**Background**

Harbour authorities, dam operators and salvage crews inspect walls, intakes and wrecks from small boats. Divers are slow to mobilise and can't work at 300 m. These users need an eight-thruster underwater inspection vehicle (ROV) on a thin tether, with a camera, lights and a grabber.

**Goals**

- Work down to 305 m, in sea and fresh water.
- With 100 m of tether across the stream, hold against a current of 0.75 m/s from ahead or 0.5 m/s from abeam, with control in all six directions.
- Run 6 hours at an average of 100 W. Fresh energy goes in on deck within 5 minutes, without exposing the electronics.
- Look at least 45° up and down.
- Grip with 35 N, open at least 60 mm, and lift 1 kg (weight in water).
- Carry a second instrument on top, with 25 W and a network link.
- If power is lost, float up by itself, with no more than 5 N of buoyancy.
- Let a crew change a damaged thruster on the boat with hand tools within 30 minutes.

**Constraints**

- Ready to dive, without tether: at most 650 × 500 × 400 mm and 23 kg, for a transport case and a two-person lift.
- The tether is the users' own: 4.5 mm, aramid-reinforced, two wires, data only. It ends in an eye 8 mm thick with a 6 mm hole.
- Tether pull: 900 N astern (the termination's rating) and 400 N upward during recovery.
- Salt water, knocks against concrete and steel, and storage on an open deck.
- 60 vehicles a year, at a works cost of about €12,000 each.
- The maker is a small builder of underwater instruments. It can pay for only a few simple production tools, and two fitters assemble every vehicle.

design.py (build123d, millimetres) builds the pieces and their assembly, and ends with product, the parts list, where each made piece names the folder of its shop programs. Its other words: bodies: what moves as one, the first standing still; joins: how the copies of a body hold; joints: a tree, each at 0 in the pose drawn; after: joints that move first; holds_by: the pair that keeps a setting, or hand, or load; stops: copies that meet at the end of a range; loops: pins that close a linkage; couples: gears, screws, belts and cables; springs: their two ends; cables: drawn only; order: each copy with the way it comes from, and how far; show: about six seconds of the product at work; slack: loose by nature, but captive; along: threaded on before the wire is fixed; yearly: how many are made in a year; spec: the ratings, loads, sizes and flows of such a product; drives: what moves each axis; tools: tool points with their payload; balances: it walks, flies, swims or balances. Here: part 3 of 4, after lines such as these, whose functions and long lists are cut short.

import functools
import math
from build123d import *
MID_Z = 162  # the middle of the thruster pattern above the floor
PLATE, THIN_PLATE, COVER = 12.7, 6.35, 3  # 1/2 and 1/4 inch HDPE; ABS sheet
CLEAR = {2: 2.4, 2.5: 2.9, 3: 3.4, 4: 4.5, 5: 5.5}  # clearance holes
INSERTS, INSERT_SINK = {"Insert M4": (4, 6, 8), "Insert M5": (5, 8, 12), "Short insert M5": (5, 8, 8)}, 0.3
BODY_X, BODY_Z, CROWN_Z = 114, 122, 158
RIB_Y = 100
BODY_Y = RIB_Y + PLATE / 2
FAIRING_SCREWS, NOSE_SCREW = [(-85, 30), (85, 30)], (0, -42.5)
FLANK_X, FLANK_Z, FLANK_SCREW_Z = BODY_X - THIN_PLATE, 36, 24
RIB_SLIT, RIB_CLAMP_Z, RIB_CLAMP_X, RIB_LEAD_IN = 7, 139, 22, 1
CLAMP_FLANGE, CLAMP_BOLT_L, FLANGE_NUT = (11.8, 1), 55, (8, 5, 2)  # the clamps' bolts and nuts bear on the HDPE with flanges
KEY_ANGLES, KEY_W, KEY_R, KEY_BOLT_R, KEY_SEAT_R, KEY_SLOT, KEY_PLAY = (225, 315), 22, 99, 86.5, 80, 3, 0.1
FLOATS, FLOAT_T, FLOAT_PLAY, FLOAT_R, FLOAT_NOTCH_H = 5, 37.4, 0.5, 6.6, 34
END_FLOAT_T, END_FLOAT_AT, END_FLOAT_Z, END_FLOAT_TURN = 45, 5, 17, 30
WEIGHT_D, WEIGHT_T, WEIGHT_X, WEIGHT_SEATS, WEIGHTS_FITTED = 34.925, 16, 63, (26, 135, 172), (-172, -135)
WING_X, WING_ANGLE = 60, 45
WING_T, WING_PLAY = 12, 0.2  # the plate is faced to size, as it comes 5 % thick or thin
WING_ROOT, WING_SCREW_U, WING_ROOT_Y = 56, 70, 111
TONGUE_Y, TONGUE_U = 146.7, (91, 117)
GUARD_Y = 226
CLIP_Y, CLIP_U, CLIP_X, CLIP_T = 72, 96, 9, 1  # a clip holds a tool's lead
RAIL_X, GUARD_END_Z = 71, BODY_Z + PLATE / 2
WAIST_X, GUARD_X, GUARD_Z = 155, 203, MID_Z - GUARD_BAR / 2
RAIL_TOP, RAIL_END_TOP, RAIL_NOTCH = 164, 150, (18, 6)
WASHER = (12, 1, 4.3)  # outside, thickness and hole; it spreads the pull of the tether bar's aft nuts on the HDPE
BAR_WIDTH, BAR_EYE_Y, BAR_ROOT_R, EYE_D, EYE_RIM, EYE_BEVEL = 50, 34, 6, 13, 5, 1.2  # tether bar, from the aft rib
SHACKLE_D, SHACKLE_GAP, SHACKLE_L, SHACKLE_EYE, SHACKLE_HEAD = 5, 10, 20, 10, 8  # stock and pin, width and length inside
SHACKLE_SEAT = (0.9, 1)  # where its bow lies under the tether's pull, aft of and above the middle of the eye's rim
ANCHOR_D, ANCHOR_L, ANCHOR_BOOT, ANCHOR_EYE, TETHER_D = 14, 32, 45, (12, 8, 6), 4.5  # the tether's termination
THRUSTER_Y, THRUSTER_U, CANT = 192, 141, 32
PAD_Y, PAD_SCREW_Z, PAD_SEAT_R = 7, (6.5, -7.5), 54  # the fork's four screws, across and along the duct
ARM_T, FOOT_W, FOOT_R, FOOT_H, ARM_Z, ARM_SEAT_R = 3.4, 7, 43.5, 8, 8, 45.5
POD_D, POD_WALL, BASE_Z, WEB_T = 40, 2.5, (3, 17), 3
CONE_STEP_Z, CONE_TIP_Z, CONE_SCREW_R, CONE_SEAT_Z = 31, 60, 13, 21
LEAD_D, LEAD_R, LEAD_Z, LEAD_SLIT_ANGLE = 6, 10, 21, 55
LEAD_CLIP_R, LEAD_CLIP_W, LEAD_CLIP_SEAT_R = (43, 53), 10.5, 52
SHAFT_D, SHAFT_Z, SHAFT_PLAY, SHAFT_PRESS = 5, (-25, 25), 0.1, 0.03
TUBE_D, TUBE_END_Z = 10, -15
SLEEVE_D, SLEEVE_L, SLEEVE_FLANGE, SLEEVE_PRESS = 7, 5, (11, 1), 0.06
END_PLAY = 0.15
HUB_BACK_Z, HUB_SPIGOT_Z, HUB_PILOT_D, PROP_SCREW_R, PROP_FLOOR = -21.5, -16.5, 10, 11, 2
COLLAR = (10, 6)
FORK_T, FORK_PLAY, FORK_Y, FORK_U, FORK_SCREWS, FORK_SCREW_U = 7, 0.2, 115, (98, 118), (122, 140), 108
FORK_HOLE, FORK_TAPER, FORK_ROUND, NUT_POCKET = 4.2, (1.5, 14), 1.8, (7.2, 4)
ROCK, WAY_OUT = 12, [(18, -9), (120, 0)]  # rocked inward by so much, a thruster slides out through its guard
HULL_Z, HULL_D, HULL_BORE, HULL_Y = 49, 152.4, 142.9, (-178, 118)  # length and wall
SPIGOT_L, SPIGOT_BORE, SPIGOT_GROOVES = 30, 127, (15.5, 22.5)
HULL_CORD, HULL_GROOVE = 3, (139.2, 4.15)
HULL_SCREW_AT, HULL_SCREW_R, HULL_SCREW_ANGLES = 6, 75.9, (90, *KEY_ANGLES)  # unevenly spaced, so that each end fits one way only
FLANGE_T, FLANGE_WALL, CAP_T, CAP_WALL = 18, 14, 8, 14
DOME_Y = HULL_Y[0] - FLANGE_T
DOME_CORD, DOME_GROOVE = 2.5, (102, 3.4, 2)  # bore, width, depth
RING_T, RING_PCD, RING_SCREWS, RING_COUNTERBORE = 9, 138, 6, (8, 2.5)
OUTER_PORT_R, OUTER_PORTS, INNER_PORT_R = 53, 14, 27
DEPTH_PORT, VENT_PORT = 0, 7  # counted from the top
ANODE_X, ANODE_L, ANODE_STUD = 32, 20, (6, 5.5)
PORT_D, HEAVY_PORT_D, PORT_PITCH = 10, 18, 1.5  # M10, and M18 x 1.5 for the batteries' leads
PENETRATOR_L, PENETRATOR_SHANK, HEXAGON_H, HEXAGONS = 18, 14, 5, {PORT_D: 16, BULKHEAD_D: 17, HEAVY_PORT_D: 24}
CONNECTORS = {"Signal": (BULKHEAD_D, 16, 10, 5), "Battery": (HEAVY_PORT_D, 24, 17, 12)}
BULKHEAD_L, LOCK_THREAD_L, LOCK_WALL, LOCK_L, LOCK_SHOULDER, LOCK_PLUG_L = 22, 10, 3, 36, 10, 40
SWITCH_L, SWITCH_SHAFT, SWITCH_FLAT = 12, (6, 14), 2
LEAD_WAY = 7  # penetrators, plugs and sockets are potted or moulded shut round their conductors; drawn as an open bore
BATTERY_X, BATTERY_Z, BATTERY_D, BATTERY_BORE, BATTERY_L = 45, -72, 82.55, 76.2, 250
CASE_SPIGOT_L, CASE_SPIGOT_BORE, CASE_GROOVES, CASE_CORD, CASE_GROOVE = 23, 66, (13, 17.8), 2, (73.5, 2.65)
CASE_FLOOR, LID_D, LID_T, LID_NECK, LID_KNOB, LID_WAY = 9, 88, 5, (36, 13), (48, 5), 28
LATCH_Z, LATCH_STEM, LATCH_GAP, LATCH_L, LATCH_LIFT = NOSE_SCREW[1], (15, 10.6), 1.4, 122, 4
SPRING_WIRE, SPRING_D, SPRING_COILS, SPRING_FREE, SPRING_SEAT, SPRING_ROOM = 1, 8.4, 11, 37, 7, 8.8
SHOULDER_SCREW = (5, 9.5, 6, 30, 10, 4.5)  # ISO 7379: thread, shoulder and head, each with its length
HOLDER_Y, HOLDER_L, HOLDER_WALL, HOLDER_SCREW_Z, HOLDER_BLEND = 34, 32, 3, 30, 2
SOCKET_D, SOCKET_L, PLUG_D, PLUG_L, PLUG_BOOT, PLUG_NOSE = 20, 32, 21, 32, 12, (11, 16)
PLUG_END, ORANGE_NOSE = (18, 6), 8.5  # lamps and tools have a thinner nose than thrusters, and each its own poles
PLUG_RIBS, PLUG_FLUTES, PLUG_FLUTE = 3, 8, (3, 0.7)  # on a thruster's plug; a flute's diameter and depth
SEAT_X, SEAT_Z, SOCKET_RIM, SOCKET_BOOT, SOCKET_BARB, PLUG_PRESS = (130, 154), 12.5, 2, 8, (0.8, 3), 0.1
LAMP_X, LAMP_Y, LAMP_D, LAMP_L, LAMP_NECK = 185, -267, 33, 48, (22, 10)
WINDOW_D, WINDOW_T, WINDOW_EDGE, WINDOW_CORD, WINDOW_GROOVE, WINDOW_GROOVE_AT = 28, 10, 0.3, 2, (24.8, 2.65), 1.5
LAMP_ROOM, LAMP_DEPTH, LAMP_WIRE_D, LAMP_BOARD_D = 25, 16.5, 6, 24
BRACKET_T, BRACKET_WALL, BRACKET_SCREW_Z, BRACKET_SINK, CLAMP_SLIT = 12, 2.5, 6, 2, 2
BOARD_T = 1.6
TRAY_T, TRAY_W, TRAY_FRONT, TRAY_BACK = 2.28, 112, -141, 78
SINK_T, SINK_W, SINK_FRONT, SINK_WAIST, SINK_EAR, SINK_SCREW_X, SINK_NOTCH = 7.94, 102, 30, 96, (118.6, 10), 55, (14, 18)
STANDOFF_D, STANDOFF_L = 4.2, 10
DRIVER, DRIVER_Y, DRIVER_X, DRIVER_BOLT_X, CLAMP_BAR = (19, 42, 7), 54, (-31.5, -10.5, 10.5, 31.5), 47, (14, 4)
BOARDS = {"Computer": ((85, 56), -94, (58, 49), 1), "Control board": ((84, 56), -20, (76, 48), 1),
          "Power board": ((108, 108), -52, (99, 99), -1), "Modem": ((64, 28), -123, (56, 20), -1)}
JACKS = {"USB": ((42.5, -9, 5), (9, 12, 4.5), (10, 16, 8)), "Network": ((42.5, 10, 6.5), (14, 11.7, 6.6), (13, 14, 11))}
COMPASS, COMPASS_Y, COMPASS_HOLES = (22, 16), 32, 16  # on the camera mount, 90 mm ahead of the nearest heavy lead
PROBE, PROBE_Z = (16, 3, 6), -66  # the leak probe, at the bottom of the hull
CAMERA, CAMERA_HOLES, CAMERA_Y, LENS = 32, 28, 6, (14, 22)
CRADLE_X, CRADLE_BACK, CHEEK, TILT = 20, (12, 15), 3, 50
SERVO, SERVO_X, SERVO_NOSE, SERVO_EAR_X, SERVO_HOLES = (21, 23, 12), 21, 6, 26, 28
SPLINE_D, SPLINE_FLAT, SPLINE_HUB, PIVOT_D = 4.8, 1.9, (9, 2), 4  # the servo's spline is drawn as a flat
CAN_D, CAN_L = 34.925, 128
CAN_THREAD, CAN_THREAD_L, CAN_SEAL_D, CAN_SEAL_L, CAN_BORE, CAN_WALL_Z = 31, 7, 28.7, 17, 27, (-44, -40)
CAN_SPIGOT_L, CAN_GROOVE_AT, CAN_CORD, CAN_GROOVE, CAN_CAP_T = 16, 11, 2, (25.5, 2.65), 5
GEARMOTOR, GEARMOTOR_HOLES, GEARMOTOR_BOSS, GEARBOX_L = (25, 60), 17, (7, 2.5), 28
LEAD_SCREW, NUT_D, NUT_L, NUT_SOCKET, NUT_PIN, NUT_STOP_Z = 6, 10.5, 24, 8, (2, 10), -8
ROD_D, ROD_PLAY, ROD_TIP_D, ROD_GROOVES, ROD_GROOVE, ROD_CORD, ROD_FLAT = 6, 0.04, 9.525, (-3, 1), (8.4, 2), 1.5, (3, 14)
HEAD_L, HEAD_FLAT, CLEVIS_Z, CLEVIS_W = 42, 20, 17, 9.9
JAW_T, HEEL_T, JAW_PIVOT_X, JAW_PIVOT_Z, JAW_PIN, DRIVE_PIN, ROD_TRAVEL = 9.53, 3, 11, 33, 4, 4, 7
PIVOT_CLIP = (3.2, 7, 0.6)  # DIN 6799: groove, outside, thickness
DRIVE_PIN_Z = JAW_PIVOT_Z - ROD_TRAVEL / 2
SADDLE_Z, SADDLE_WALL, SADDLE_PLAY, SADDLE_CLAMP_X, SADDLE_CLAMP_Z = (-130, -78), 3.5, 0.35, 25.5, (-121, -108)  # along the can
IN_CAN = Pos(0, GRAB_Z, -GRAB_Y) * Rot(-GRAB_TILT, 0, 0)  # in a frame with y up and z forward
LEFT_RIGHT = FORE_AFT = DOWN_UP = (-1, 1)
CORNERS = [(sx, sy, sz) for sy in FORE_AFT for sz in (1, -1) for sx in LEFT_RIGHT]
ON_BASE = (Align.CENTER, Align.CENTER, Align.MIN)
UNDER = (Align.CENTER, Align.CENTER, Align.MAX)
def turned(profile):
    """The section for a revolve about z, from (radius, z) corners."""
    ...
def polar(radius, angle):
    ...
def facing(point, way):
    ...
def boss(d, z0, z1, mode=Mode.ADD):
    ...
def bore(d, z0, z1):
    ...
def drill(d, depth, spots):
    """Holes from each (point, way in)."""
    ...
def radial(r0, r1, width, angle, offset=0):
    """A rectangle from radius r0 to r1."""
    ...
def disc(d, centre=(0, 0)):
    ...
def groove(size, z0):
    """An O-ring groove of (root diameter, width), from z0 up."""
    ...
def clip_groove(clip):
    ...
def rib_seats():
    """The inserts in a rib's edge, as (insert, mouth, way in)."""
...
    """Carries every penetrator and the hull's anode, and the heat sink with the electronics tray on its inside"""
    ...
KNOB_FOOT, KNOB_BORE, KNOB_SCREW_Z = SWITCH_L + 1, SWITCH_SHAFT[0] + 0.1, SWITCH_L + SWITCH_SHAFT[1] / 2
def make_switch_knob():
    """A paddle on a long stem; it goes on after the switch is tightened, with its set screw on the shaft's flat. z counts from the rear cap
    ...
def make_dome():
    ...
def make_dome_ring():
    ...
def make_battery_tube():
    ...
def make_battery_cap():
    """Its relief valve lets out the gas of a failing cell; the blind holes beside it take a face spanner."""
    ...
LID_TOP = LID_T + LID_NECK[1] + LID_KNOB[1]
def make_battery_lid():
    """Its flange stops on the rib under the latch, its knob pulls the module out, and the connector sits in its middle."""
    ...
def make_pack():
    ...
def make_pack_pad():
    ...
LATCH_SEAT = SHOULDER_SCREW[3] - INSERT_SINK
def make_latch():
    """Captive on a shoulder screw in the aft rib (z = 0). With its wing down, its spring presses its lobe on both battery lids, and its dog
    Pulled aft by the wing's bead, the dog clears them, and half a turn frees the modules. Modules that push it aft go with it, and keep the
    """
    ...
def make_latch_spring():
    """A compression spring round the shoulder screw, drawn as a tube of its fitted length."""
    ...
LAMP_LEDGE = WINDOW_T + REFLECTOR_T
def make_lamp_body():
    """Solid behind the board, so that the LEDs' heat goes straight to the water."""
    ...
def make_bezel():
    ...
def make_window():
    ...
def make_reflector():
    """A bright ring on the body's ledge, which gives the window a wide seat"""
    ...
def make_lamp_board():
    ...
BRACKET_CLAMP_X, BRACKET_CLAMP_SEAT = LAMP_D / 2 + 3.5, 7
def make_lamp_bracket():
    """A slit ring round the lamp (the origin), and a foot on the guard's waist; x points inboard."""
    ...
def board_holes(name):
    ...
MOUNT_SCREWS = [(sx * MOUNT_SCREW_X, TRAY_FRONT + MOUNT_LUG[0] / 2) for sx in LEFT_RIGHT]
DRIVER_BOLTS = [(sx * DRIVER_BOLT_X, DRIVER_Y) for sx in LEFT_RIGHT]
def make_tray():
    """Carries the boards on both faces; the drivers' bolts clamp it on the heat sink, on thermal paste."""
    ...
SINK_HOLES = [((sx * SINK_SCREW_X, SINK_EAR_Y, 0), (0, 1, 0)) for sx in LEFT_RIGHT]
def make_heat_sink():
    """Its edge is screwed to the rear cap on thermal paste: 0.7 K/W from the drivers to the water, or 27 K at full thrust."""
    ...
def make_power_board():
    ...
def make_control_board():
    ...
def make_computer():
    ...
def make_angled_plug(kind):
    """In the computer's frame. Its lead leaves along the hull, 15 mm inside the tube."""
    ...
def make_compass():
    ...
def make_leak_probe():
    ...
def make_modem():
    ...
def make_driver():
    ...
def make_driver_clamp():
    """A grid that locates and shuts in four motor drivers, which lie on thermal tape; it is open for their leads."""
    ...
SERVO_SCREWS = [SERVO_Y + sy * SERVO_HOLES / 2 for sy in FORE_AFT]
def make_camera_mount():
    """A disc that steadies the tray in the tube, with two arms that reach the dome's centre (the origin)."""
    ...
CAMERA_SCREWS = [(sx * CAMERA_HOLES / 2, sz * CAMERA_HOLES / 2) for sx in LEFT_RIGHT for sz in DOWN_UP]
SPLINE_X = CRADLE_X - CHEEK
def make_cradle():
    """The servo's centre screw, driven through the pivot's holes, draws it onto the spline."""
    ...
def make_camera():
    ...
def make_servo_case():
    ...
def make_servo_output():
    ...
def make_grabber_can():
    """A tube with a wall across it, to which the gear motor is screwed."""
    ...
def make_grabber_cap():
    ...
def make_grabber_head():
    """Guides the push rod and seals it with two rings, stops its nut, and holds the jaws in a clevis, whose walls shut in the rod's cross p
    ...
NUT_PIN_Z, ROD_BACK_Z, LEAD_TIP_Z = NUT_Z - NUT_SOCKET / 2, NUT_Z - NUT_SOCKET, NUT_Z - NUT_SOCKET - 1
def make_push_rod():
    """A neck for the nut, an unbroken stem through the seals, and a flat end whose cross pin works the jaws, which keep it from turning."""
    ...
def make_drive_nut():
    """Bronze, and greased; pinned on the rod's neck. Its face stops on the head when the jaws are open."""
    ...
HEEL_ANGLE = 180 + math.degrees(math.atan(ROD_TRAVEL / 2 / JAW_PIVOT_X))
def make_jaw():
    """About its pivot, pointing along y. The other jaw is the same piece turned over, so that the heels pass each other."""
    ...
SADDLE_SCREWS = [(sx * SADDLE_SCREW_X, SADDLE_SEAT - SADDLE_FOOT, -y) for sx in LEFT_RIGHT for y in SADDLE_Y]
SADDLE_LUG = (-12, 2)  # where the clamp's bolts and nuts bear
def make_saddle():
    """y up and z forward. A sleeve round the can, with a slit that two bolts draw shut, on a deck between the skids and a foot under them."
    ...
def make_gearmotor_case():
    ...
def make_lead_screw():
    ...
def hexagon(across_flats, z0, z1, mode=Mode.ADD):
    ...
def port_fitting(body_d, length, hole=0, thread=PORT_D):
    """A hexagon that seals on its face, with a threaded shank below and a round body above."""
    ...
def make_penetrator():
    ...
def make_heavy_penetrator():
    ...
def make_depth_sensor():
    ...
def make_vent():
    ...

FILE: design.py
def make_switch():
    body, shaft = port_fitting(12, SWITCH_L), Pos(0, 0, SWITCH_L) * (disc(SWITCH_SHAFT[0]) - radial(SWITCH_FLAT, SWITCH_SHAFT[0], 2 * SWITCH_SHAFT[0], 0))
    with BuildPart() as switch:
        add(body)
        extrude(shaft, SWITCH_SHAFT[1], dir=(0, 0, 1))
    return switch.part


def make_anode():
    with BuildPart() as anode:
        hexagon(HEXAGONS[PORT_D], 0, ANODE_L)
        boss(ANODE_STUD[0], -ANODE_STUD[1], 0)
    return anode.part


def keyed_nose(d, z0, z1, mode=Mode.ADD):
    """The D-shaped nose of a plug, or its room in a socket; its sealing ribs and contacts are not drawn"""
    extrude(Pos(0, 0, z0) * (disc(d) & Pos(-1, 0) * Face.make_rect(d, d)), z1 - z0, dir=(0, 0, 1), mode=mode)


def make_bulkhead(kind):
    """Its mouth is threaded outside for the plug's locking sleeve."""
    port, lock, nose, way = CONNECTORS[kind]
    body = port_fitting(lock, BULKHEAD_L, way, port)
    with BuildPart() as bulkhead:
        add(body)
        keyed_nose(nose, BULKHEAD_L - PLUG_NOSE[1] - 0.5, BULKHEAD_L, Mode.SUBTRACT)
    return bulkhead.part


def make_locked_plug(kind):
    """From the bulkhead's mouth; the sleeve bears on its shoulder."""
    _, lock, nose, way = CONNECTORS[kind]
    with BuildPart() as plug:
        revolve(turned([(0, 0), (lock / 2 - 1, 0), (lock / 2 - 1, LOCK_SHOULDER), (lock / 2 - 3, LOCK_SHOULDER), (lock / 2 - 3, LOCK_PLUG_L - 12), (way / 2 + 1, LOCK_PLUG_L), (0, LOCK_PLUG_L)]))
        keyed_nose(nose, -PLUG_NOSE[1], 0)
        Hole(way / 2)
    return plug.part


def make_locking_sleeve(kind):
    lock = CONNECTORS[kind][1]
    with BuildPart() as sleeve:
        boss(lock + 2 * LOCK_WALL, -LOCK_THREAD_L, LOCK_L - LOCK_THREAD_L)
        with PolarLocations(lock / 2 + LOCK_WALL + 1, 12):
            bore(3.6, 0, LOCK_L)
        bore(lock, -LOCK_THREAD_L, LOCK_SHOULDER)
        Hole(lock / 2 - 2.7)
    return sleeve.part


def make_socket(nose):
    with BuildPart() as socket:
        boss(SOCKET_D + 3, 0, SOCKET_RIM)
        boss(SOCKET_D, -SOCKET_L, 0)
        with Locations((0, 0, -SOCKET_L)):
            Cone(SOCKET_D / 2 - 1, SOCKET_D / 2 + SOCKET_BARB[0], SOCKET_BARB[1], align=UNDER)
            Cone(LEAD_D / 2 + 1.5, 7, SOCKET_BOOT, align=UNDER)
        keyed_nose(nose, SOCKET_RIM - PLUG_NOSE[1] - 0.5, SOCKET_RIM, Mode.SUBTRACT)
        Hole(min(LEAD_WAY, nose - 2.4) / 2)
    return socket.part


def make_plug(nose, lead=True, ribbed=False):
    """A push-fit plug with a rounded end and a short boot. A thruster's has a ribbed sleeve and a fluted end; the orange ones are smooth."""
    with BuildPart() as plug:
        boss(PLUG_D, 0, PLUG_L - PLUG_END[1])
        chamfer(plug.edges().group_by(Axis.Z)[-1], 0.8)
        boss(PLUG_END[0], PLUG_L - PLUG_END[1], PLUG_L)
        fillet(plug.edges().group_by(Axis.Z)[-1], 3)
        if ribbed:
            for k in range(PLUG_RIBS):
                groove((PLUG_D - 1, 1.5), 6 + 6 * k)
            with PolarLocations((PLUG_END[0] + PLUG_FLUTE[0]) / 2 - PLUG_FLUTE[1], PLUG_FLUTES):
                bore(PLUG_FLUTE[0], PLUG_L - PLUG_END[1], PLUG_L)
        keyed_nose(nose + PLUG_PRESS, -PLUG_NOSE[1], 0)
        if lead:
            with Locations((0, 0, PLUG_L)):
                Cone(5.5, LEAD_D / 2 + 1.2, PLUG_BOOT, align=ON_BASE)
            Hole(min(LEAD_WAY, nose - 2.4) / 2)
    return plug.part


SHACKLE_W, SHACKLE_PIN_X = SHACKLE_GAP + 2 * SHACKLE_D, SHACKLE_L - SHACKLE_GAP / 2 + SHACKLE_D / 2


def make_shackle():
    """About the middle of its bow, which hangs in the bar's eye like a link of a chain: it lines up with the tether, aft, sideways or straight up, and nothing prises it."""
    leg_z = (SHACKLE_GAP + SHACKLE_D) / 2
    with BuildPart() as shackle:
        with BuildLine() as bow:
            Line((SHACKLE_PIN_X, 0, leg_z), (0, 0, leg_z))
            ThreePointArc((0, 0, leg_z), (-leg_z, 0, 0), (0, 0, -leg_z))
            Line((0, 0, -leg_z), (SHACKLE_PIN_X, 0, -leg_z))
        with BuildSketch(Plane.YZ.offset(SHACKLE_PIN_X)), Locations((0, leg_z)):
            Circle(SHACKLE_D / 2 - 0.05)
        sweep(path=bow.line)
        with Locations(*[(SHACKLE_PIN_X, 0, sz * leg_z) for sz in DOWN_UP]):
            Cylinder(SHACKLE_EYE / 2, SHACKLE_D)
        with Locations((SHACKLE_PIN_X, 0, SHACKLE_W / 2)):
            CounterSinkHole(SHACKLE_D / 2, SHACKLE_HEAD / 2, SHACKLE_W, 90)
    return shackle.part


def make_shackle_pin():
    """Screwed into the shackle's lower eye, with its head sunk in the upper one."""
    r, head, end = SHACKLE_D / 2, SHACKLE_HEAD / 2, SHACKLE_W / 2
    with BuildPart() as pin:
        revolve(turned([(0, end), (head, end), (r, end + r - head), (r, 0.5 - end), (r - 0.5, -end), (0, -end)]))
        hexagon(3, end - 2, end, Mode.SUBTRACT)
    return pin.part


ANCHOR_NECK, PIGTAIL_X, PIGTAIL_Y = SHACKLE_EYE / 2 + 2, (ANCHOR_L - 20, ANCHOR_L - 6), -ANCHOR_D / 2 - 3


def make_anchor():
    """An eye on the shackle's pin. The tether's aramid is potted in the barrel, behind a tapered bend restrictor; its two wires leave by a slack pigtail at the side."""
    eye, thick, hole = ANCHOR_EYE
    with BuildPart() as anchor:
        with BuildSketch():
            Circle(eye / 2)
            Rectangle(ANCHOR_NECK, eye, align=(Align.MIN, Align.CENTER))
            Circle(hole / 2, mode=Mode.SUBTRACT)
        extrude(amount=thick / 2, both=True)
        with Locations(facing((0, 0, 0), (1, 0, 0))):
            boss(ANCHOR_D, ANCHOR_NECK, ANCHOR_L)
            with Locations((0, 0, ANCHOR_L)):
                Cone(ANCHOR_D / 2 - 1, TETHER_D / 2 + 1, ANCHOR_BOOT, align=ON_BASE)
            bore(TETHER_D + 0.2, ANCHOR_L, ANCHOR_L + ANCHOR_BOOT)
        with Locations(facing((0, PIGTAIL_Y, 0), (1, 0, 0))):
            boss(TETHER_D + 4, *PIGTAIL_X)
    return anchor.part


CLIP_R = 2.6 + CLIP_T


def make_cable_clip():
    """A P-clip about its lead; its doubled tab lies on y = CLIP_R."""
    with BuildPart() as clip:
        with BuildSketch():
            Circle(CLIP_R)
            with Locations((0, CLIP_R)):
                Rectangle(CLIP_X + 5, 2 * CLIP_T, align=(Align.MIN, Align.MAX))
            Circle(CLIP_R - CLIP_T, mode=Mode.SUBTRACT)
        extrude(amount=5, both=True)
        drill(CLEAR[4], 2 * CLIP_T, [((CLIP_X, CLIP_R, 0), (0, -1, 0))])
    return clip.part


def make_clevis_pin(grip):
    with BuildPart() as pin:
        boss(JAW_PIN - 0.04, -grip - 2.5, 0)
        chamfer(pin.edges().group_by(Axis.Z)[0], 0.4)
        groove(clip_groove(PIVOT_CLIP), -grip - PIVOT_CLIP[2] - 0.2)
        boss(6, 0, 1)
    return pin.part


def make_shoulder_screw():
    thread, thread_l, shoulder, shoulder_l, head, head_l = SHOULDER_SCREW
    with BuildPart() as screw:
        boss(thread, -shoulder_l - thread_l, -shoulder_l)
        boss(shoulder - 0.03, -shoulder_l, 0)
        boss(head, 0, head_l)
        hexagon(3, head_l - 2.5, head_l, Mode.SUBTRACT)
    return screw.part


def make_e_clip(inside, outside, thickness):
    """Open toward +x."""
    with BuildPart() as clip:
        with BuildSketch():
            Circle(outside / 2)
            Circle(inside / 2, mode=Mode.SUBTRACT)
            Rectangle(outside, 0.84 * inside, align=(Align.MIN, Align.CENTER), mode=Mode.SUBTRACT)
        extrude(amount=thickness)
    return clip.part


def make_screw(kind, d, length):
    """The head stands on z = 0; a countersunk one lies under it."""
    head, high, key = {"cap": {2: (3.8, 2, 1.5), 2.5: (4.5, 2.5, 2), 3: (5.5, 3, 2.5), 4: (7, 4, 3), 5: (8.5, 5, 4)}, "button": {3: (5.7, 1.65, 2), 4: (7.6, 2.2, 2.5), 5: (9.5, 2.75, 3)},
                       "sunk": {3: (6.7, 0, 2), 4: (8.96, 0, 2.5)}, "tapping": {2.2: (4.2, 1.8, 1.3), 2.9: (5.5, 2.4, 2)}, "set": {3: (3, 0, 1.5)}}[kind][d]
    r, tip = head / 2, 0.4 * d if kind == "tapping" else 0.1 * d
    top = {"cap": [(r - 0.3, high), (r, high - 0.3), (r, 0), (d / 2, 0)], "sunk": [(r, 0), (d / 2, d / 2 - r)], "set": [(r, 0)],
           "button": [(0.45 * r, high), (0.85 * r, 0.55 * high), (r, 0.15 * high), (r, 0), (d / 2, 0)], "tapping": [(0.65 * r, high), (r, 0.55 * high), (r, 0), (d / 2, 0)]}[kind]
    with BuildPart() as screw:
        revolve(turned([(0, high), *top, (d / 2, tip * (2 if kind == "tapping" else 1) - length), (d / 2 - tip, -length), (0, -length)]))
        hexagon(key, high - 0.4 * d, high, Mode.SUBTRACT)
    return screw.part


def make_nut(d, across_flats, high, ring=0):
    with BuildPart() as nut:
        hexagon(across_flats, 0, high)
        if ring:
            boss(across_flats - 0.4, high, high + ring)
        Hole(d / 2)
    return nut.part


def make_flange_screw():
    button = make_screw("button", 5, CLAMP_BOLT_L)
    with BuildPart() as screw:
        add(button)
        boss(CLAMP_FLANGE[0], 0, CLAMP_FLANGE[1] / 2)
    return screw.part


def make_flange_nut():
    plain = make_nut(5, *FLANGE_NUT)
    with BuildPart() as nut:
        add(plain)
        boss(CLAMP_FLANGE[0], 0, CLAMP_FLANGE[1])
        Hole(5 / 2)
    return nut.part


def make_pin(d, length, hole=0):
    with BuildPart() as pin:
        boss(d, 0, length)
        if hole:
            Hole(hole / 2)
        else:
            chamfer(pin.edges().filter_by(GeomType.CIRCLE), 0.1 * d)
    return pin.part


def make_insert(name):
    thread, outside, length = INSERTS[name]
    return make_pin(outside, length, thread)


def make_o_ring(inside, cord):
    """As it lies in its groove: a ring on a spigot is stretched by 2 to 3 %."""
    with BuildPart() as ring:
        Torus((inside + cord) / 2, cord / 2)
    return ring.part


# ---------------------------------------------------------------- where each copy lies, in the order of assembly

PLACES, JOINS, BODIES = {}, [], {"frame": []}
UP, DOWN, AFT, FORE, RIGHT, LEFT = (0, 0, 1), (0, 0, -1), (0, 1, 0), (0, -1, 0), (1, 0, 0), (-1, 0, 0)
OVER = Rot(180, 0, 0)


def at(x, y, z, way=UP, x_dir=RIGHT):
    return Plane((x, y, z + MID_Z), x_dir, way).location


def point(place, spot=(0, 0, 0)):
    return [round(v, 3) for v in (place * Pos(*spot)).position]


def heading(place, way=UP):
    return [round(v, 6) for v in (place * Pos(*way)).position - place.position]


def last(name):
    return f"{name}-{len(PLACES[name])}"


def fit(name, place, way=UP, travel=40, body=None, join=None):
    """Places a copy. It arrives from way, in its own frame; join is (a piece placed before, how)."""
    PLACES.setdefault(name, []).append(place)
    if body:
        BODIES.setdefault(body, []).append(last(name))
    if join:
        JOINS.append([last(name), last(join[0]), join[1]])
    return {"put": [last(name)], "from": heading(place, way), "travel": travel}


def screws(name, place, spots, body=None):
    """A screw on each (seat, way out) of that place."""
    return [fit(name, place * facing(seat, way), travel=60, body=body) for seat, way in spots]


def nuts(name, place, spots):
    """A nut on each (seat, way out) of that place."""
    return [fit(name, place * facing(seat, way), travel=15) for seat, way in spots]


def led_in(name, place, *moves):
    """A copy that takes several moves, given from its place outward."""
    return {"put": fit(name, place)["put"], "path": list(moves)}


def seal(name, place, z, body=None):
    """An O-ring, stretched over its spigot and dropped into its groove."""
    return {"put": fit(name, place * Pos(0, 0, z), body=body)["put"], "in_place": "opened"}


def together(*steps):
    return {**steps[0], "put": [copy for step in steps for copy in step["put"]]}


def group(name, steps, way, travel):
    return [{"group": name, "steps": steps}, {"put": [f"@{name}"], "from": list(way), "travel": travel}]


def plate(name, place, seats, way=UP, travel=40):
    """A plate with an insert in each (insert, mouth, way in)."""
    steps = [fit(name, place), *[fit(insert, place * facing(mouth, inward) * Pos(0, 0, INSERT_SINK), DOWN, 20) for insert, mouth, inward in seats]]
    return group(last(name).lower(), steps, heading(place, way), travel)


def wing_place(sx, sy, sz):
    """x runs toward the end sy, and y out along the wing."""
    out, along = Vector(sx * polar(1, WING_ANGLE)[0], 0, sz * polar(1, WING_ANGLE)[1]), Vector(0, sy, 0)
    return at(sx * WING_X, 0, 0, along.cross(out), along)


def flank_side(sx, sy, sz):
    """1 if the wing's z points to the flank, or -1."""
    return sx * sy * sz


def thruster_place(corner):
    return wing_place(*corner) * IN_WING


def pod_place(corner):
    """The base is clocked so that its lead heads for the flank's holder."""
    return thruster_place(corner) * Rot(0, 0, flank_side(*corner) * ARMS[0])


def hand(corner):
    """1 for a right-hand propeller. Each shaft's reaction adds to the roll that its thrust gives: 29 mm of arm in all."""
    return -math.prod(corner)

def thruster(k, corner):
    """Its two screws enter from above, before the rails go on; their nuts are bonded in the fork's lower pockets."""
    wing, duct, pod, spin = wing_place(*corner), thruster_place(corner), pod_place(corner), f"propeller {k}"
    above, collar_z = -flank_side(*corner) * corner[2], BASE_Z[1] + SLEEVE_FLANGE[1] + END_PLAY
    seat = FORK_W / 2 - NUT_POCKET[1]
    steps = [fit("Motor base", pod),
             fit("Sleeve", pod * Pos(0, 0, BASE_Z[1]), join=("Motor base", "press")),
             fit("Stator", pod, DOWN, join=("Motor base", "glue")),
             fit("Sleeve", pod * Pos(0, 0, TUBE_END_Z) * OVER, join=("Motor base", "press")),
             *group(f"rotor {k}", [fit("Rotor hub", pod, body=spin),
                                   fit("Shaft", pod, UP, 20, spin, ("Rotor hub", "press")),
                                   fit("Magnet ring", pod, UP, 50, spin, ("Rotor hub", "glue"))], heading(pod, DOWN), 50),
             fit("Collar", pod * Pos(0, 0, collar_z), body=spin),
             *screws("Set screw M3x3", pod, [(((SHAFT_D - SHAFT_PLAY) / 2 + 3, 0, collar_z + COLLAR[1] / 2), RIGHT)], spin),
             fit("Right propeller" if hand(corner) > 0 else "Left propeller", pod, DOWN, body=spin),
             *screws("Button screw M3x6", pod, [((sx * PROP_SCREW_R, 0, HUB_BACK_Z - PROP_FLOOR), DOWN) for sx in LEFT_RIGHT], spin),
             fit("Nose cone", pod),
             *screws("Tapping screw 2.9x13", pod, [((x, y, CONE_SEAT_Z), UP) for x, y in CONE_SCREWS]),
             fit("Duct", duct, DOWN, 60),
             *screws("Tapping screw 2.9x9.5", pod, [((*polar(ARM_SEAT_R, a), ARM_Z), (*polar(1, a), 0)) for a in (90, 180, 270)]),
             fit("Lead clip", pod, RIGHT),
             *screws("Tapping screw 2.9x16", pod, [((LEAD_CLIP_SEAT_R, 0, ARM_Z), RIGHT)]),
             fit("Fork", wing, (*polar(1, 270 - CANT), 0)),
             *screws("Tapping screw 2.9x13", duct, [((PAD_SEAT_R, y, z), RIGHT) for y, z in PAD_SCREWS]),
             *[fit("Lock nut M4", wing * Plane((y, FORK_SCREW_U, -above * seat), RIGHT, (0, 0, -above)).location, travel=10, join=("Fork", "glue")) for y in FORK_SCREWS]]
    rock = {"at": point(wing, (TONGUE_Y, TONGUE_U[0], 0)), "axis": heading(wing), "angle": -ROCK}
    return [{"group": f"thruster {k}", "steps": steps}, {"put": [f"@thruster {k}"], "turn": rock, "path": [heading(wing, (*move, 0)) for move in WAY_OUT]},
            *screws("Cap screw M4x25", wing, [((y, FORK_SCREW_U, above * seat), (0, 0, above)) for y in FORK_SCREWS])]


SECTION = at(0, 0, 0, FORE, RIGHT)
CAP, FLANGE = at(0, HULL_Y[1], HULL_Z, AFT, LEFT), at(0, HULL_Y[0], HULL_Z, FORE, RIGHT)
KEYS = [at(0, BODY_Y, HULL_Z, AFT, LEFT) * Rot(0, 0, a) for a in KEY_ANGLES]
SINK, TRAY, DOME = at(0, 0, HULL_Z), at(0, 0, HULL_Z + SINK_T / 2), at(0, DOME_Y, HULL_Z)
COMPASS_PLACE, PROBE_PLACE = DOME * Plane((-SERVO_EAR_X, COMPASS_Y, 0), FORE, LEFT).location, at(0, TRAY_FRONT, HULL_Z + PROBE_Z)


def tray_face(side, y=0, x=0):
    """On the tray's upper (1) or lower (-1) face, with z away from it."""
    return TRAY * (Pos(x, y, TRAY_T) if side > 0 else Pos(x, y, 0) * Rot(0, 180, 0))


def board_place(name):
    return tray_face(BOARDS[name][3], BOARDS[name][1]) * Pos(0, 0, STANDOFF_L - TRAY_T)


def driver_place(side, x=0):
    """The upper drivers lie on the tray, and the lower ones under the heat sink."""
    return tray_face(side, DRIVER_Y, x) * Pos(0, 0, SINK_T * (side < 0))


def port(spot):
    return CAP * Pos(*spot, CAP_T)


def locked_plug(kind, bulkhead):
    mouth = bulkhead * Pos(0, 0, BULKHEAD_L)
    return [fit(f"{kind} plug", mouth, travel=60), fit(f"{kind} sleeve", mouth, travel=60)]


def camera_head():
    return [fit("Camera mount", DOME),
            fit("Cradle", DOME, FORE, body="camera"),
            together(fit("Servo case", DOME, RIGHT), fit("Servo output", DOME, body="camera")),
            *screws("Tapping screw 2.2x6.5", DOME, [((SERVO_EAR_X + 2, y, 0), RIGHT) for y in SERVO_SCREWS]),
            *screws("Cap screw M2x6", DOME, [((SPLINE_X - SPLINE_HUB[1], 0, 0), LEFT)], "camera"),
            fit("Pin 4x8", DOME * facing((CHEEK - CRADLE_X, 0, 0), LEFT), join=("Camera mount", "glue")),
            fit("Camera", DOME, UP, body="camera"),
            *screws("Tapping screw 2.2x6.5", DOME, [((x, CAMERA_Y, z), FORE) for x, z in CAMERA_SCREWS], "camera"),
            fit("Compass", COMPASS_PLACE),
            *screws("Tapping screw 2.2x6.5", COMPASS_PLACE, [((s * COMPASS_HOLES / 2, 0, BOARD_T), UP) for s in FORE_AFT]),
            fit("Leak probe", PROBE_PLACE, AFT, join=("Camera mount", "glue"))]


def hull():
    tray = [fit("Tray", TRAY),
            *[fit("Standoff M2.5" if name == "Computer" else "Standoff M3", board_place(name) * Pos(x, y, -STANDOFF_L), DOWN, join=("Tray", "press")) for name in BOARDS for x, y in board_holes(name)]]
    middle = port((0, 0))
    steps = [fit("Rear cap", CAP),  # its fittings are tightened from the middle outward
             *[seal("Hull O-ring", CAP, -z - HULL_GROOVE[1] / 2) for z in SPIGOT_GROOVES],
             fit("Switch", middle),
             *[fit("Heavy penetrator", port(inner_port(f"{side} battery"))) for side in ("left", "right")],
             fit("Signal bulkhead", port(inner_port("tether"))),
             *[fit({DEPTH_PORT: "Depth sensor", VENT_PORT: "Vent"}.get(k, "Penetrator"), port(outer_port(k))) for k in range(OUTER_PORTS)],
             fit("Switch knob", middle),
             *screws("Set screw M3x4", middle, [((SWITCH_FLAT + 4, 0, KNOB_SCREW_Z), RIGHT)]),
             fit("Anode", port((ANODE_X, 0))),
             fit("Heat sink", SINK, FORE),
             *screws("Cap screw M4x16", SINK, [(seat, FORE) for seat, _ in SINK_HOLES]),
             *group("tray", tray, UP, 80)]
    for side in DOWN_UP:
        steps += [*[fit("Driver", driver_place(side, x), join=("Tray" if side > 0 else "Heat sink", "glue")) for x in DRIVER_X], fit("Driver clamp", driver_place(side))]
    bolts = [(x, 0, DRIVER[2] + CLAMP_BAR[1]) for x, _ in DRIVER_BOLTS]
    steps += [*screws("Cap screw M3x40", driver_place(1), [(seat, UP) for seat in bolts]), *nuts("Lock nut M3", driver_place(-1), [(seat, UP) for seat in bolts])]
    for name in BOARDS:
        screw = "Cap screw M2.5x6" if name == "Computer" else "Button screw M3x6"
        steps += [fit(name, board_place(name)), *screws(screw, board_place(name), [((x, y, BOARD_T), UP) for x, y in board_holes(name)])]
    steps += [fit(f"{kind} plug", board_place("Computer"), RIGHT, 20, join=("Computer", "press")) for kind in JACKS]  # the RJ45's latch is not drawn
    seat = FLANGE * Pos(0, 0, FLANGE_T)
    front = [fit("Front flange", FLANGE),
             *[seal("Hull O-ring", FLANGE, -z - HULL_GROOVE[1] / 2) for z in SPIGOT_GROOVES],
             fit("Dome O-ring", seat * Pos(0, 0, -DOME_GROOVE[2] / 2)),
             fit("Dome", seat),
             fit("Dome ring", seat, travel=60),
             *screws("Cap screw M4x16", seat, [((x, y, RING_T - RING_COUNTERBORE[1]), UP) for x, y in RING_HOLES])]
    tube = at(0, sum(HULL_Y) / 2, HULL_Z, FORE, RIGHT)
    return [*steps, *group("camera head", camera_head(), FORE, 40),
            *screws("Tapping screw 2.9x9.5", TRAY, [((x, y, TRAY_T), UP) for x, y in MOUNT_SCREWS]),
            fit("Hull tube", tube, travel=340), *group("front", front, FORE, 80), *screws("Sunk screw M3x8", tube, [HULL_SCREWS[0], *HULL_SCREWS[len(HULL_SCREW_ANGLES):]]),
            *[step for key in KEYS for step in (fit("Hull key", key, RIGHT), *screws("Cap screw M3x12", key, [((KEY_SEAT_R, 0, KEY_SCREW_Z), RIGHT)]))]]


def lid_place(sx):
    return at(sx * BATTERY_X, BODY_Y, BATTERY_Z, AFT, LEFT)


def battery(sx):
    """The pack is plugged to the lid first, and the tube is screwed on over it, so that its lead isn't twisted."""
    lid = lid_place(sx)
    tube, cap = lid * Pos(0, 0, -BATTERY_L / 2), lid * Pos(0, 0, -BATTERY_L) * OVER

    def end(name, place):
        steps = [fit(name, place), *[seal("Battery O-ring", place, -z - CASE_GROOVE[1] / 2) for z in CASE_GROOVES],
                 fit("Pack pad", place * Pos(0, 0, -CASE_SPIGOT_L) * OVER, join=(name, "glue"))]
        steps.append(fit("Battery bulkhead", place * Pos(0, 0, LID_TOP)) if name == "Battery lid" else fit("Vent", place * Pos(0, 0, CASE_FLOOR)))
        return group(f"{name.lower()} {sx:+}", steps, heading(place), 40)

    return group(f"battery {sx:+}", [*end("Battery lid", lid), fit("Pack", tube, DOWN), fit("Battery tube", tube, DOWN, 270), *end("Battery cap", cap)], AFT, 400)


def lamp_place(sx):
    return at(sx * LAMP_X, LAMP_Y, 0, FORE, (-sx, 0, 0))


def lamp(sx):
    body = lamp_place(sx)
    bracket = body * Pos(0, 0, LAMP_Y + GUARD_Y + PLATE)
    steps = [fit("Lamp body", body),
             fit("Penetrator", body * Pos(0, 0, -LAMP_L) * OVER),
             fit("Lamp board", body * Pos(0, 0, -LAMP_DEPTH), join=("Lamp body", "glue")),
             fit("Reflector", body * Pos(0, 0, -LAMP_LEDGE)),
             *group(f"window {sx:+}", [fit("Window", body), seal("Window O-ring", body, -WINDOW_GROOVE_AT - WINDOW_GROOVE[1] / 2)], FORE, 20),
             fit("Bezel", body),
             fit("Lamp bracket", bracket, DOWN, 60, join=("Lamp body", "clamp")),
             *screws("Tapping screw 2.9x16", bracket, [((BRACKET_CLAMP_X, BRACKET_CLAMP_SEAT, BRACKET_T / 2), AFT)])]
    bolts = [(LAMP_X - WAIST_X, sz * BRACKET_SCREW_Z) for sz in DOWN_UP]
    return [*group(f"lamp {sx:+}", steps, FORE, 80), *screws("Cap screw M4x30", bracket, [((x, y, BRACKET_T - BRACKET_SINK), UP) for x, y in bolts]),
            *[led_in("Lock nut M4", bracket * Pos(x, y, -PLATE) * OVER, [0, 35, 0], [sx * 80, 0, 0]) for x, y in bolts]]


CAN = SECTION * IN_CAN
CAN_CAP = CAN * Pos(0, 0, -CAN_L) * OVER
JAWS = {"left jaw": -1, "right jaw": 1}


def pinned(name, head, grip, body=None):
    """A clevis pin and its E-clip."""
    return [fit(name, head, body=body), fit("E-clip 3.2", head * Pos(0, 0, -grip - PIVOT_CLIP[2] - 0.2), LEFT, 20, body)]


def grabber():
    motor, ring_z = CAN * Pos(0, 0, CAN_WALL_Z[0]), -CAN_GROOVE_AT - CAN_GROOVE[1] / 2
    rod = [fit("Push rod", CAN, body="push rod"), fit("Pin 4x8", CAN * facing((0, -4, DRIVE_PIN_Z), AFT), body="push rod", join=("Push rod", "press"))]
    head = [fit("Grabber head", CAN), seal("Grabber O-ring", CAN, ring_z), *[seal("Rod O-ring", CAN, z) for z in ROD_GROOVES],
            *group("push rod", rod, heading(CAN), 70),
            fit("Drive nut", CAN, DOWN, body="push rod"),
            fit("Pin 2x10", CAN * facing((0, -NUT_PIN[1] / 2, NUT_PIN_Z), AFT), body="push rod", join=("Drive nut", "press"))]
    steps = [fit("Grabber can", CAN),
             together(fit("Gearmotor case", motor, DOWN, 120), fit("Lead screw", motor, body="lead screw")),
             *screws("Cap screw M3x8", CAN, [((sx * GEARMOTOR_HOLES / 2, 0, CAN_WALL_Z[1]), UP) for sx in LEFT_RIGHT]),
             *group("grabber cap", [fit("Grabber cap", CAN_CAP), seal("Grabber O-ring", CAN_CAP, ring_z), fit("Penetrator", CAN_CAP * Pos(0, 0, CAN_CAP_T))], heading(CAN_CAP), 30),
             *group("grabber head", head, heading(CAN), 60)]
    for name, sx in JAWS.items():
        jaw = CAN * Plane((sx * JAW_PIVOT_X, sx * JAW_T / 2, JAW_PIVOT_Z), (sx, 0, 0), (0, -sx, 0)).location
        pivot = CAN * Plane((sx * JAW_PIVOT_X, HEAD_FLAT / 2, JAW_PIVOT_Z), (-sx, 0, 0), AFT).location
        steps += [fit("Jaw", jaw, (*polar(-1, HEEL_ANGLE), 0), body=name), *pinned("Clevis pin", pivot, HEAD_FLAT)]
    steps += [fit("Saddle", SECTION, [-v for v in heading(IN_CAN)], 150, join=("Grabber can", "clamp")),
              *screws("Cap screw M4x20", CAN, [((SADDLE_CLAMP_X, SADDLE_LUG[0], z), FORE) for z in SADDLE_CLAMP_Z]),
              *[fit("Lock nut M4", CAN * facing((SADDLE_CLAMP_X, SADDLE_LUG[1], z), AFT)) for z in SADDLE_CLAMP_Z]]
    return [*group("grabber", steps, DOWN, 90), *screws("Cap screw M4x20", SECTION, [(seat, FORE) for seat in SADDLE_SCREWS])]


def seat_place(sx, sy, column, sz):
    return at(sx * SEAT_X[column], sy * (HOLDER_Y + HOLDER_L), sz * SEAT_Z, (0, sy, 0), (sx, 0, 0))


SEATS = [(0, 1), (0, -1), (1, -1)]  # in use on each holder, as (column, row): two thrusters, and a lamp or a tool


def flank(sx):
    side = at(sx * FLANK_X, 0, 0, (sx, 0, 0), AFT)
    steps, plugs = [fit("Side plate", side)], []
    for sy in FORE_AFT:
        steps.append(fit("Holder", at(0, sy * (HOLDER_Y + HOLDER_L / 2), 0, (0, sy, 0), (sx, 0, 0)), RIGHT))
        for column, row in SEATS:
            seat, socket = seat_place(sx, sy, column, row), "Tool socket" if column else "Socket"
            plug = "Thruster plug" if column == 0 else "Lamp plug" if sy < 0 else "Blanking plug" if sx > 0 else "Grabber plug"
            steps.append(fit(socket, seat, travel=50, join=("Holder", "snap")))
            plugs.append(fit(plug, seat * Pos(0, 0, SOCKET_RIM), travel=20, join=(socket, "press")))
    steps += screws("Tapping screw 2.9x13", side, [((y, z, 0), DOWN) for y, z in HOLDER_SCREWS])
    return [*group(f"flank {sx:+}", steps, (sx, 0, 0), 160), *screws("Button screw M4x16", side, [((y, z, THIN_PLATE), UP) for y, z in FLANK_SCREWS])], plugs


CLIP = wing_place(-1, 1, -1) * Plane((CLIP_Y, CLIP_U + CLIP_X, -WING_T / 2 - CLIP_R), FORE, LEFT).location


def skeleton():
    """The wings are screwed to the fore rib, and guide the foam and the aft rib; the hull slides in from aft until its keys stop on that rib, and they are screwed to it."""
    wings, ribs = [(sx, -sx, sz) for sx in LEFT_RIGHT for sz in DOWN_UP], {sy: at(0, sy * RIB_Y, 0, AFT, LEFT) for sy in FORE_AFT}

    def rib(sy):
        in_face = RIB_FACE_SEATS + RIB_KEY_SEATS * (sy > 0)
        return plate("Rib", ribs[sy], [*rib_seats(), *[("Insert M5", (x, z, sy * PLATE / 2), (0, 0, -sy)) for x, z in in_face]], travel=150)

    def wing_screws(end):
        sides = [(wing_place(*wing), wing[1] * end, flank_side(*wing)) for wing in wings]
        return [step for place, sy, side in sides for step in screws("Button screw M5x25", place, [((sy * RIB_Y, WING_SCREW_U, side * WING_T / 2), (0, 0, side))])]

    steps = [*rib(-1), *[step for wing in wings for step in plate("Wing", wing_place(*wing), WING_SEATS, AFT, 60)], *wing_screws(-1),
             *[fit("Float", at(0, (k - (FLOATS - 1) / 2) * FLOAT_T, 0, AFT, LEFT), travel=330) for k in range(FLOATS)],
             *rib(1), *wing_screws(1), *group("hull", hull(), AFT, 480),
             *[step for key in KEYS for step in screws("Button screw M5x25", key, [((KEY_BOLT_R, 0, KEY_T), UP)])]]
    for k, place in enumerate(ribs.values(), 1):
        JOINS.append([f"Rib-{k}", last("Hull tube"), "clamp"])
        steps += [*screws("Flange screw M5x55", place, [((RIB_CLAMP_X, RIB_CLAMP_Z, 0), RIGHT)]), *nuts("Flange nut M5", place, [((-RIB_CLAMP_X, RIB_CLAMP_Z, 0), LEFT)])]
    return [*steps, fit("Cable clip", CLIP, FORE), *screws("Button screw M4x20", CLIP, [((CLIP_X, CLIP_R + WING_T, 0), AFT)]),
            *nuts("Lock nut M4", CLIP, [((CLIP_X, CLIP_R - 2 * CLIP_T, 0), FORE)])]


def bolted_on_rails(place, washers=()):
    """The nuts lie in the rails' windows, with a washer under those at the given spots."""
    def from_window(name, x, y, under=0):
        return led_in(name, place * Pos(x, y, -RAIL_BAR - under) * OVER, [0, 0, -11.2], [math.copysign(30, x), 0, 0])

    return [*screws("Sunk screw M4x35", place, [((x, y, THIN_PLATE), UP) for x, y in DISC_SCREWS]),
            *[from_window("Washer M4", *seat) for seat in washers],
            *[from_window("Lock nut M4", *seat, WASHER[1] * (seat in washers)) for seat in DISC_SCREWS]]


BAR = at(0, RIB_Y, RAIL_TOP)
SHACKLE = at(0, RIB_Y + BAR_EYE_Y + (EYE_D + EYE_RIM) / 2 + SHACKLE_SEAT[0], RAIL_TOP + THIN_PLATE / 2 + SHACKLE_SEAT[1], UP, AFT)
ANCHOR = SHACKLE * Pos(SHACKLE_PIN_X, 0, 0)
LATCH = at(0, BODY_Y, LATCH_Z, AFT, LEFT)


def rigging():
    """The shackle is hooked up through the bar's eye and laid aft before the bar is bolted on; its pin alone frees the tether."""
    steps = [fit("Tether bar", BAR),
             {"put": fit("Tether shackle", SHACKLE, body="shackle")["put"], "turn": {"at": point(SHACKLE), "axis": list(RIGHT), "angle": 90}, "path": [[0, 0, -6], [0, -2, 0], [0, 0, -34]]}]
    return [*group("tether bar", steps, UP, 40), *bolted_on_rails(BAR, [seat for seat in DISC_SCREWS if seat[1] > 0]), fit("Tether anchor", ANCHOR, RIGHT, body="anchor"), fit("Shackle pin", ANCHOR, body="shackle")]


def fairing_steps(name, sy, holes):
    end = at(0, sy * BODY_Y, 0, (0, sy, 0), (-sy, 0, 0))
    steps = [fit(name, end), *[fit("Post", end * Pos(*hole), DOWN, 110, join=(name, "glue")) for hole in reversed(holes)],
             fit("End float", end * Pos(0, 0, END_FLOAT_AT), DOWN, 60, join=("Post", "glue"))]
    return [*group(name.lower(), steps, heading(end), 150), *[fit("Cap screw M5x110", end * Pos(*hole, FAIRING_L), travel=120) for hole in holes]]


def vehicle():
    steps, plugs = skeleton(), []
    for sx in LEFT_RIGHT:
        side, its_plugs = flank(sx)
        steps, plugs = steps + side, plugs + its_plugs
    steps += [fit("Top cover", SECTION, AFT, 110), fit("Belly cover", SECTION, FORE, 80)]
    skids = {sx: at(0, 0, -BODY_Z, DOWN, (0, sx, 0)) for sx in LEFT_RIGHT}
    for skid in skids.values():
        steps += [*plate("Skid", skid, [*SKID_SEATS, *[("Insert M4", (y, x, PLATE), DOWN) for y, x in SKID_FACE_SEATS]]),
                  *screws("Cap screw M5x20", skid, [((y, x, PLATE - SKID_COUNTERBORE[1]), UP) for y, x in SKID_SCREWS])]
    rail_screws = []
    for sx in LEFT_RIGHT:
        for sy in FORE_AFT:
            guard = at(0, sy * GUARD_Y, 0, (0, sy, 0), (sx, 0, 0))
            steps.append(fit("Guard", guard))
            for x, z in GUARD_SCREWS:
                on_rail = x == RAIL_X and point(guard, (x, z, 0))[2] > MID_Z
                (rail_screws if on_rail else steps).extend(screws("Button screw M5x25", guard, [((x, z, PLATE - GUARD_SINK), UP)]))
    for k, corner in enumerate(CORNERS):
        steps += thruster(k, corner)
    for sx in LEFT_RIGHT:
        rail = at(sx * RAIL_X, 0, 0, (sx, 0, 0), (0, sx, 0))
        steps += [*plate("Rail", rail, RAIL_SEATS, AFT, 60), *screws("Cap screw M5x50", rail, [(seat, AFT) for seat, _ in RAIL_BOLTS])]
    top = at(0, -RIB_Y, RAIL_TOP)
    steps += [*rail_screws, fit("Top plate", top), *bolted_on_rails(top), *rigging()]
    # The frame now stands; all that follows comes off again without opening it
    steps += [*fairing_steps("Nose", -1, RIB_FACE_SEATS), *lamp(-1), *lamp(1), *grabber(), *plugs]
    for sx, skid in skids.items():
        for y in WEIGHTS_FITTED:
            weight = skid * Pos(sx * y, WEIGHT_X, PLATE)
            steps += [fit("Trim weight", weight), *screws("Sunk screw M4x25", weight, [((0, 0, WEIGHT_T), UP)])]
    for sx in LEFT_RIGHT:
        steps += battery(sx)
    steps += [fit("Latch", LATCH, travel=130, body="latch"), fit("Latch spring", LATCH * Pos(0, 0, SPRING_SEAT), travel=130), fit("Shoulder screw", LATCH * Pos(0, 0, LATCH_SEAT), travel=135),
              *fairing_steps("Tail", 1, FAIRING_SCREWS), *locked_plug("Signal", port(inner_port("tether")))]
    for sx in LEFT_RIGHT:
        steps += locked_plug("Battery", lid_place(sx) * Pos(0, 0, LID_TOP))
    return steps


ORDER = vehicle()


def copies(name, piece):
    return [place * piece for place in PLACES[name]]


if __name__ == "__main__":
    assembly = Compound(children=[
        *copies("Rib", make_rib()),  # Rib
        *copies("Hull key", make_hull_key()),  # Hull key
        *copies("Wing", make_wing()),  # Wing
        *copies("Guard", make_guard()),  # Guard
        *copies("Rail", make_rail()),  # Rail
        *copies("Skid", make_skid()),  # Skid
        *copies("Trim weight", make_trim_weight()),  # Trim weight
        *copies("Side plate", make_side_plate()),  # Side plate
        *copies("Top plate", make_top_plate()),  # Top plate
        *copies("Tether bar", make_tether_bar()),  # Tether bar
        *copies("Top cover", make_top_cover()),  # Top cover
        *copies("Belly cover", make_belly_cover()),  # Belly cover
        *copies("Nose", make_nose()),  # Nose
        *copies("Tail", make_tail()),  # Tail
        *copies("Post", make_post()),  # Post
        *copies("Float", make_float()),  # Float
        *copies("End float", make_end_float()),  # End float
        *copies("Holder", make_holder()),  # Holder
        *copies("Duct", make_duct()),  # Duct
        *copies("Fork", make_fork()),  # Fork
        *copies("Lead clip", make_lead_clip()),  # Lead clip
        *copies("Motor base", make_motor_base()),  # Motor base
        *copies("Nose cone", make_nose_cone()),  # Nose cone
        *copies("Right propeller", make_right_propeller()),  # Right propeller
        *copies("Left propeller", make_left_propeller()),  # Left propeller
        *copies("Rotor hub", make_rotor_hub()),  # Rotor hub
        *copies("Shaft", make_shaft()),  # Shaft
        *copies("Hull tube", make_hull_tube()),  # Hull tube
        *copies("Front flange", make_front_flange()),  # Front flange
        *copies("Rear cap", make_rear_cap()),  # Rear cap
        *copies("Switch knob", make_switch_knob()),  # Switch knob
        *copies("Dome", make_dome()),  # Dome
        *copies("Dome ring", make_dome_ring()),  # Dome ring
        *copies("Battery tube", make_battery_tube()),  # Battery tube
        *copies("Battery cap", make_battery_cap()),  # Battery cap
        *copies("Battery lid", make_battery_lid()),  # Battery lid
        *copies("Pack pad", make_pack_pad()),  # Pack pad
        *copies("Latch", make_latch()),  # Latch
        *copies("Latch spring", make_latch_spring()),  # Latch spring
        *copies("Lamp body", make_lamp_body()),  # Lamp body
        *copies("Bezel", make_bezel()),  # Bezel
        *copies("Window", make_window()),  # Window
        *copies("Reflector", make_reflector()),  # Reflector
        *copies("Lamp board", make_lamp_board()),  # Lamp board
        *copies("Lamp bracket", make_lamp_bracket()),  # Lamp bracket
        *copies("Tray", make_tray()),  # Tray
        *copies("Heat sink", make_heat_sink()),  # Heat sink
        *copies("Power board", make_power_board()),  # Power board
        *copies("Control board", make_control_board()),  # Control board
        *copies("Driver clamp", make_driver_clamp()),  # Driver clamp
        *copies("Camera mount", make_camera_mount()),  # Camera mount
        *copies("Cradle", make_cradle()),  # Cradle
        *copies("Grabber can", make_grabber_can()),  # Grabber can
        *copies("Grabber cap", make_grabber_cap()),  # Grabber cap
        *copies("Grabber head", make_grabber_head()),  # Grabber head
        *copies("Push rod", make_push_rod()),  # Push rod
        *copies("Drive nut", make_drive_nut()),  # Drive nut
        *copies("Jaw", make_jaw()),  # Jaw
        *copies("Saddle", make_saddle()),  # Saddle
        *copies("Stator", make_stator()),  # Stator
        *copies("Magnet ring", make_magnet_ring()),  # Magnet ring
        *copies("Sleeve", make_sleeve()),  # Sleeve
        *copies("Collar", make_collar()),  # Collar
        *copies("Pack", make_pack()),  # Pack
        *copies("Driver", make_driver()),  # Driver
        *copies("Computer", make_computer()),  # Computer
        *copies("Modem", make_modem()),  # Modem
        *copies("USB plug", make_angled_plug("USB")),  # USB plug
        *copies("Network plug", make_angled_plug("Network")),  # Network plug
        *copies("Compass", make_compass()),  # Compass
        *copies("Leak probe", make_leak_probe()),  # Leak probe
        *copies("Camera", make_camera()),  # Camera
        *copies("Servo case", make_servo_case()),  # Servo case
        *copies("Servo output", make_servo_output()),  # Servo output
        *copies("Gearmotor case", make_gearmotor_case()),  # Gearmotor case
        *copies("Lead screw", make_lead_screw()),  # Lead screw
        *copies("Penetrator", make_penetrator()),  # Penetrator

        *copies("Heavy penetrator", make_heavy_penetrator()),  # Heavy penetrator
        *copies("Depth sensor", make_depth_sensor()),  # Depth sensor
        *copies("Vent", make_vent()),  # Vent
        *copies("Switch", make_switch()),  # Switch
        *copies("Anode", make_anode()),  # Anode
        *copies("Signal bulkhead", make_bulkhead("Signal")),  # Signal bulkhead
        *copies("Battery bulkhead", make_bulkhead("Battery")),  # Battery bulkhead
        *copies("Socket", make_socket(PLUG_NOSE[0])),  # Socket
        *copies("Tool socket", make_socket(ORANGE_NOSE)),  # Tool socket
        *copies("Thruster plug", make_plug(PLUG_NOSE[0], ribbed=True)),  # Thruster plug
        *copies("Lamp plug", make_plug(ORANGE_NOSE)),  # Lamp plug
        *copies("Grabber plug", make_plug(ORANGE_NOSE)),  # Grabber plug
        *copies("Blanking plug", make_plug(ORANGE_NOSE, lead=False)),  # Blanking plug
        *copies("Battery plug", make_locked_plug("Battery")),  # Battery plug
        *copies("Signal plug", make_locked_plug("Signal")),  # Signal plug
        *copies("Battery sleeve", make_locking_sleeve("Battery")),  # Battery sleeve
        *copies("Signal sleeve", make_locking_sleeve("Signal")),  # Signal sleeve
        *copies("Tether shackle", make_shackle()),  # Tether shackle
        *copies("Shackle pin", make_shackle_pin()),  # Shackle pin
        *copies("Tether anchor", make_anchor()),  # Tether anchor
        *copies("Cable clip", make_cable_clip()),  # Cable clip
        *copies("Insert M4", make_insert("Insert M4")),  # Insert M4
        *copies("Insert M5", make_insert("Insert M5")),  # Insert M5
        *copies("Short insert M5", make_insert("Short insert M5")),  # Short insert M5
        *copies("Hull O-ring", make_o_ring(HULL_GROOVE[0], HULL_CORD)),  # Hull O-ring
        *copies("Dome O-ring", make_o_ring(DOME_GROOVE[0], DOME_CORD)),  # Dome O-ring
        *copies("Battery O-ring", make_o_ring(CASE_GROOVE[0], CASE_CORD)),  # Battery O-ring
        *copies("Window O-ring", make_o_ring(WINDOW_GROOVE[0], WINDOW_CORD)),  # Window O-ring
        *copies("Grabber O-ring", make_o_ring(CAN_GROOVE[0], CAN_CORD)),  # Grabber O-ring
        *copies("Rod O-ring", make_o_ring(ROD_D, ROD_CORD)),  # Rod O-ring
        *copies("Standoff M2.5", make_pin(STANDOFF_D, STANDOFF_L, 2.5)),  # Standoff M2.5
        *copies("Standoff M3", make_pin(STANDOFF_D, STANDOFF_L, 3)),  # Standoff M3
        *copies("Pin 4x8", make_pin(4, 8)),  # Pin 4x8
        *copies("Pin 2x10", make_pin(*NUT_PIN)),  # Pin 2x10
        *copies("Clevis pin", make_clevis_pin(HEAD_FLAT)),  # Clevis pin
        *copies("Shoulder screw", make_shoulder_screw()),  # Shoulder screw
        *copies("E-clip 3.2", make_e_clip(*PIVOT_CLIP)),  # E-clip 3.2
        *copies("Flange nut M5", make_flange_nut()),  # Flange nut M5
        *copies("Lock nut M4", make_nut(4, 7, 3.2, 1.8)),  # Lock nut M4
        *copies("Lock nut M3", make_nut(3, 5.5, 2.4, 1.6)),  # Lock nut M3
        *copies("Washer M4", make_pin(*WASHER)),  # Washer M4
        *copies("Cap screw M2x6", make_screw("cap", 2, 6)),  # Cap screw M2x6
        *copies("Cap screw M2.5x6", make_screw("cap", 2.5, 6)),  # Cap screw M2.5x6
        *copies("Cap screw M3x8", make_screw("cap", 3, 8)),  # Cap screw M3x8
        *copies("Cap screw M3x12", make_screw("cap", 3, 12)),  # Cap screw M3x12
        *copies("Cap screw M3x40", make_screw("cap", 3, 40)),  # Cap screw M3x40
        *copies("Cap screw M4x16", make_screw("cap", 4, 16)),  # Cap screw M4x16
        *copies("Cap screw M4x20", make_screw("cap", 4, 20)),  # Cap screw M4x20
        *copies("Cap screw M4x25", make_screw("cap", 4, 25)),  # Cap screw M4x25
        *copies("Cap screw M4x30", make_screw("cap", 4, 30)),  # Cap screw M4x30
        *copies("Cap screw M5x110", make_screw("cap", 5, 110)),  # Cap screw M5x110
        *copies("Cap screw M5x20", make_screw("cap", 5, 20)),  # Cap screw M5x20
        *copies("Cap screw M5x50", make_screw("cap", 5, 50)),  # Cap screw M5x50
        *copies("Flange screw M5x55", make_flange_screw()),  # Flange screw M5x55
        *copies("Button screw M3x6", make_screw("button", 3, 6)),  # Button screw M3x6
        *copies("Button screw M4x16", make_screw("button", 4, 16)),  # Button screw M4x16
        *copies("Button screw M4x20", make_screw("button", 4, 20)),  # Button screw M4x20
        *copies("Button screw M5x25", make_screw("button", 5, 25)),  # Button screw M5x25
        *copies("Sunk screw M3x8", make_screw("sunk", 3, 8)),  # Sunk screw M3x8
        *copies("Sunk screw M4x25", make_screw("sunk", 4, 25)),  # Sunk screw M4x25
        *copies("Sunk screw M4x35", make_screw("sunk", 4, 35)),  # Sunk screw M4x35
        *copies("Set screw M3x3", make_screw("set", 3, 3)),  # Set screw M3x3
        *copies("Set screw M3x4", make_screw("set", 3, 4)),  # Set screw M3x4
        *copies("Tapping screw 2.2x6.5", make_screw("tapping", 2.2, 6.5)),  # Tapping screw 2.2x6.5
        *copies("Tapping screw 2.9x9.5", make_screw("tapping", 2.9, 9.5)),  # Tapping screw 2.9x9.5
        *copies("Tapping screw 2.9x13", make_screw("tapping", 2.9, 13)),  # Tapping screw 2.9x13
        *copies("Tapping screw 2.9x16", make_screw("tapping", 2.9, 16)),  # Tapping screw 2.9x16
    ])

BLACK, GREY, ORANGE, ANODISED = "#17191c plastic", "#4a4f57 plastic", "#f4601c plastic", "#1d1f23 anodised"
ALUMINIUM, STAINLESS = "aluminium 6061-T6", "stainless steel 316"
MOTOR = "frameless brushless outrunner motor 2812, 14.8 V 20 A 300 rpm/V, potted for flooded running"
SERVO_NAME = "micro servo 5 V 0.25 N m, metal gears"
GEARMOTOR_NAME = "gear motor 25 mm 12 V 1.5 A, 1:34, 300 rpm, with a slip clutch of 0.3 N m and an M6 lead screw on thrust bearings for 1000 N"


def made(folder, material, finish, **more):
    return {"folder": folder, "material": material, "finish": finish, **more}


def bought(name, material, grams, finish=None, **more):
    return {"bought": name, "material": material, "grams": grams, "finish": finish or material, **more}


def stainless(name):
    return {"bought": name, "material": STAINLESS, "finish": STAINLESS}


def o_ring(size, stretched=True):
    return {"bought": f"O-ring {size}, NBR 70" if stretched else f"ORING {size}", "material": "rubber NBR", "finish": "black rubber"}


def thread(male, d, pitch, z0, z1, x=0):
    return {"male": male, "d": d, "pitch": pitch, "from": [x, 0, z0], "to": [x, 0, z1]}
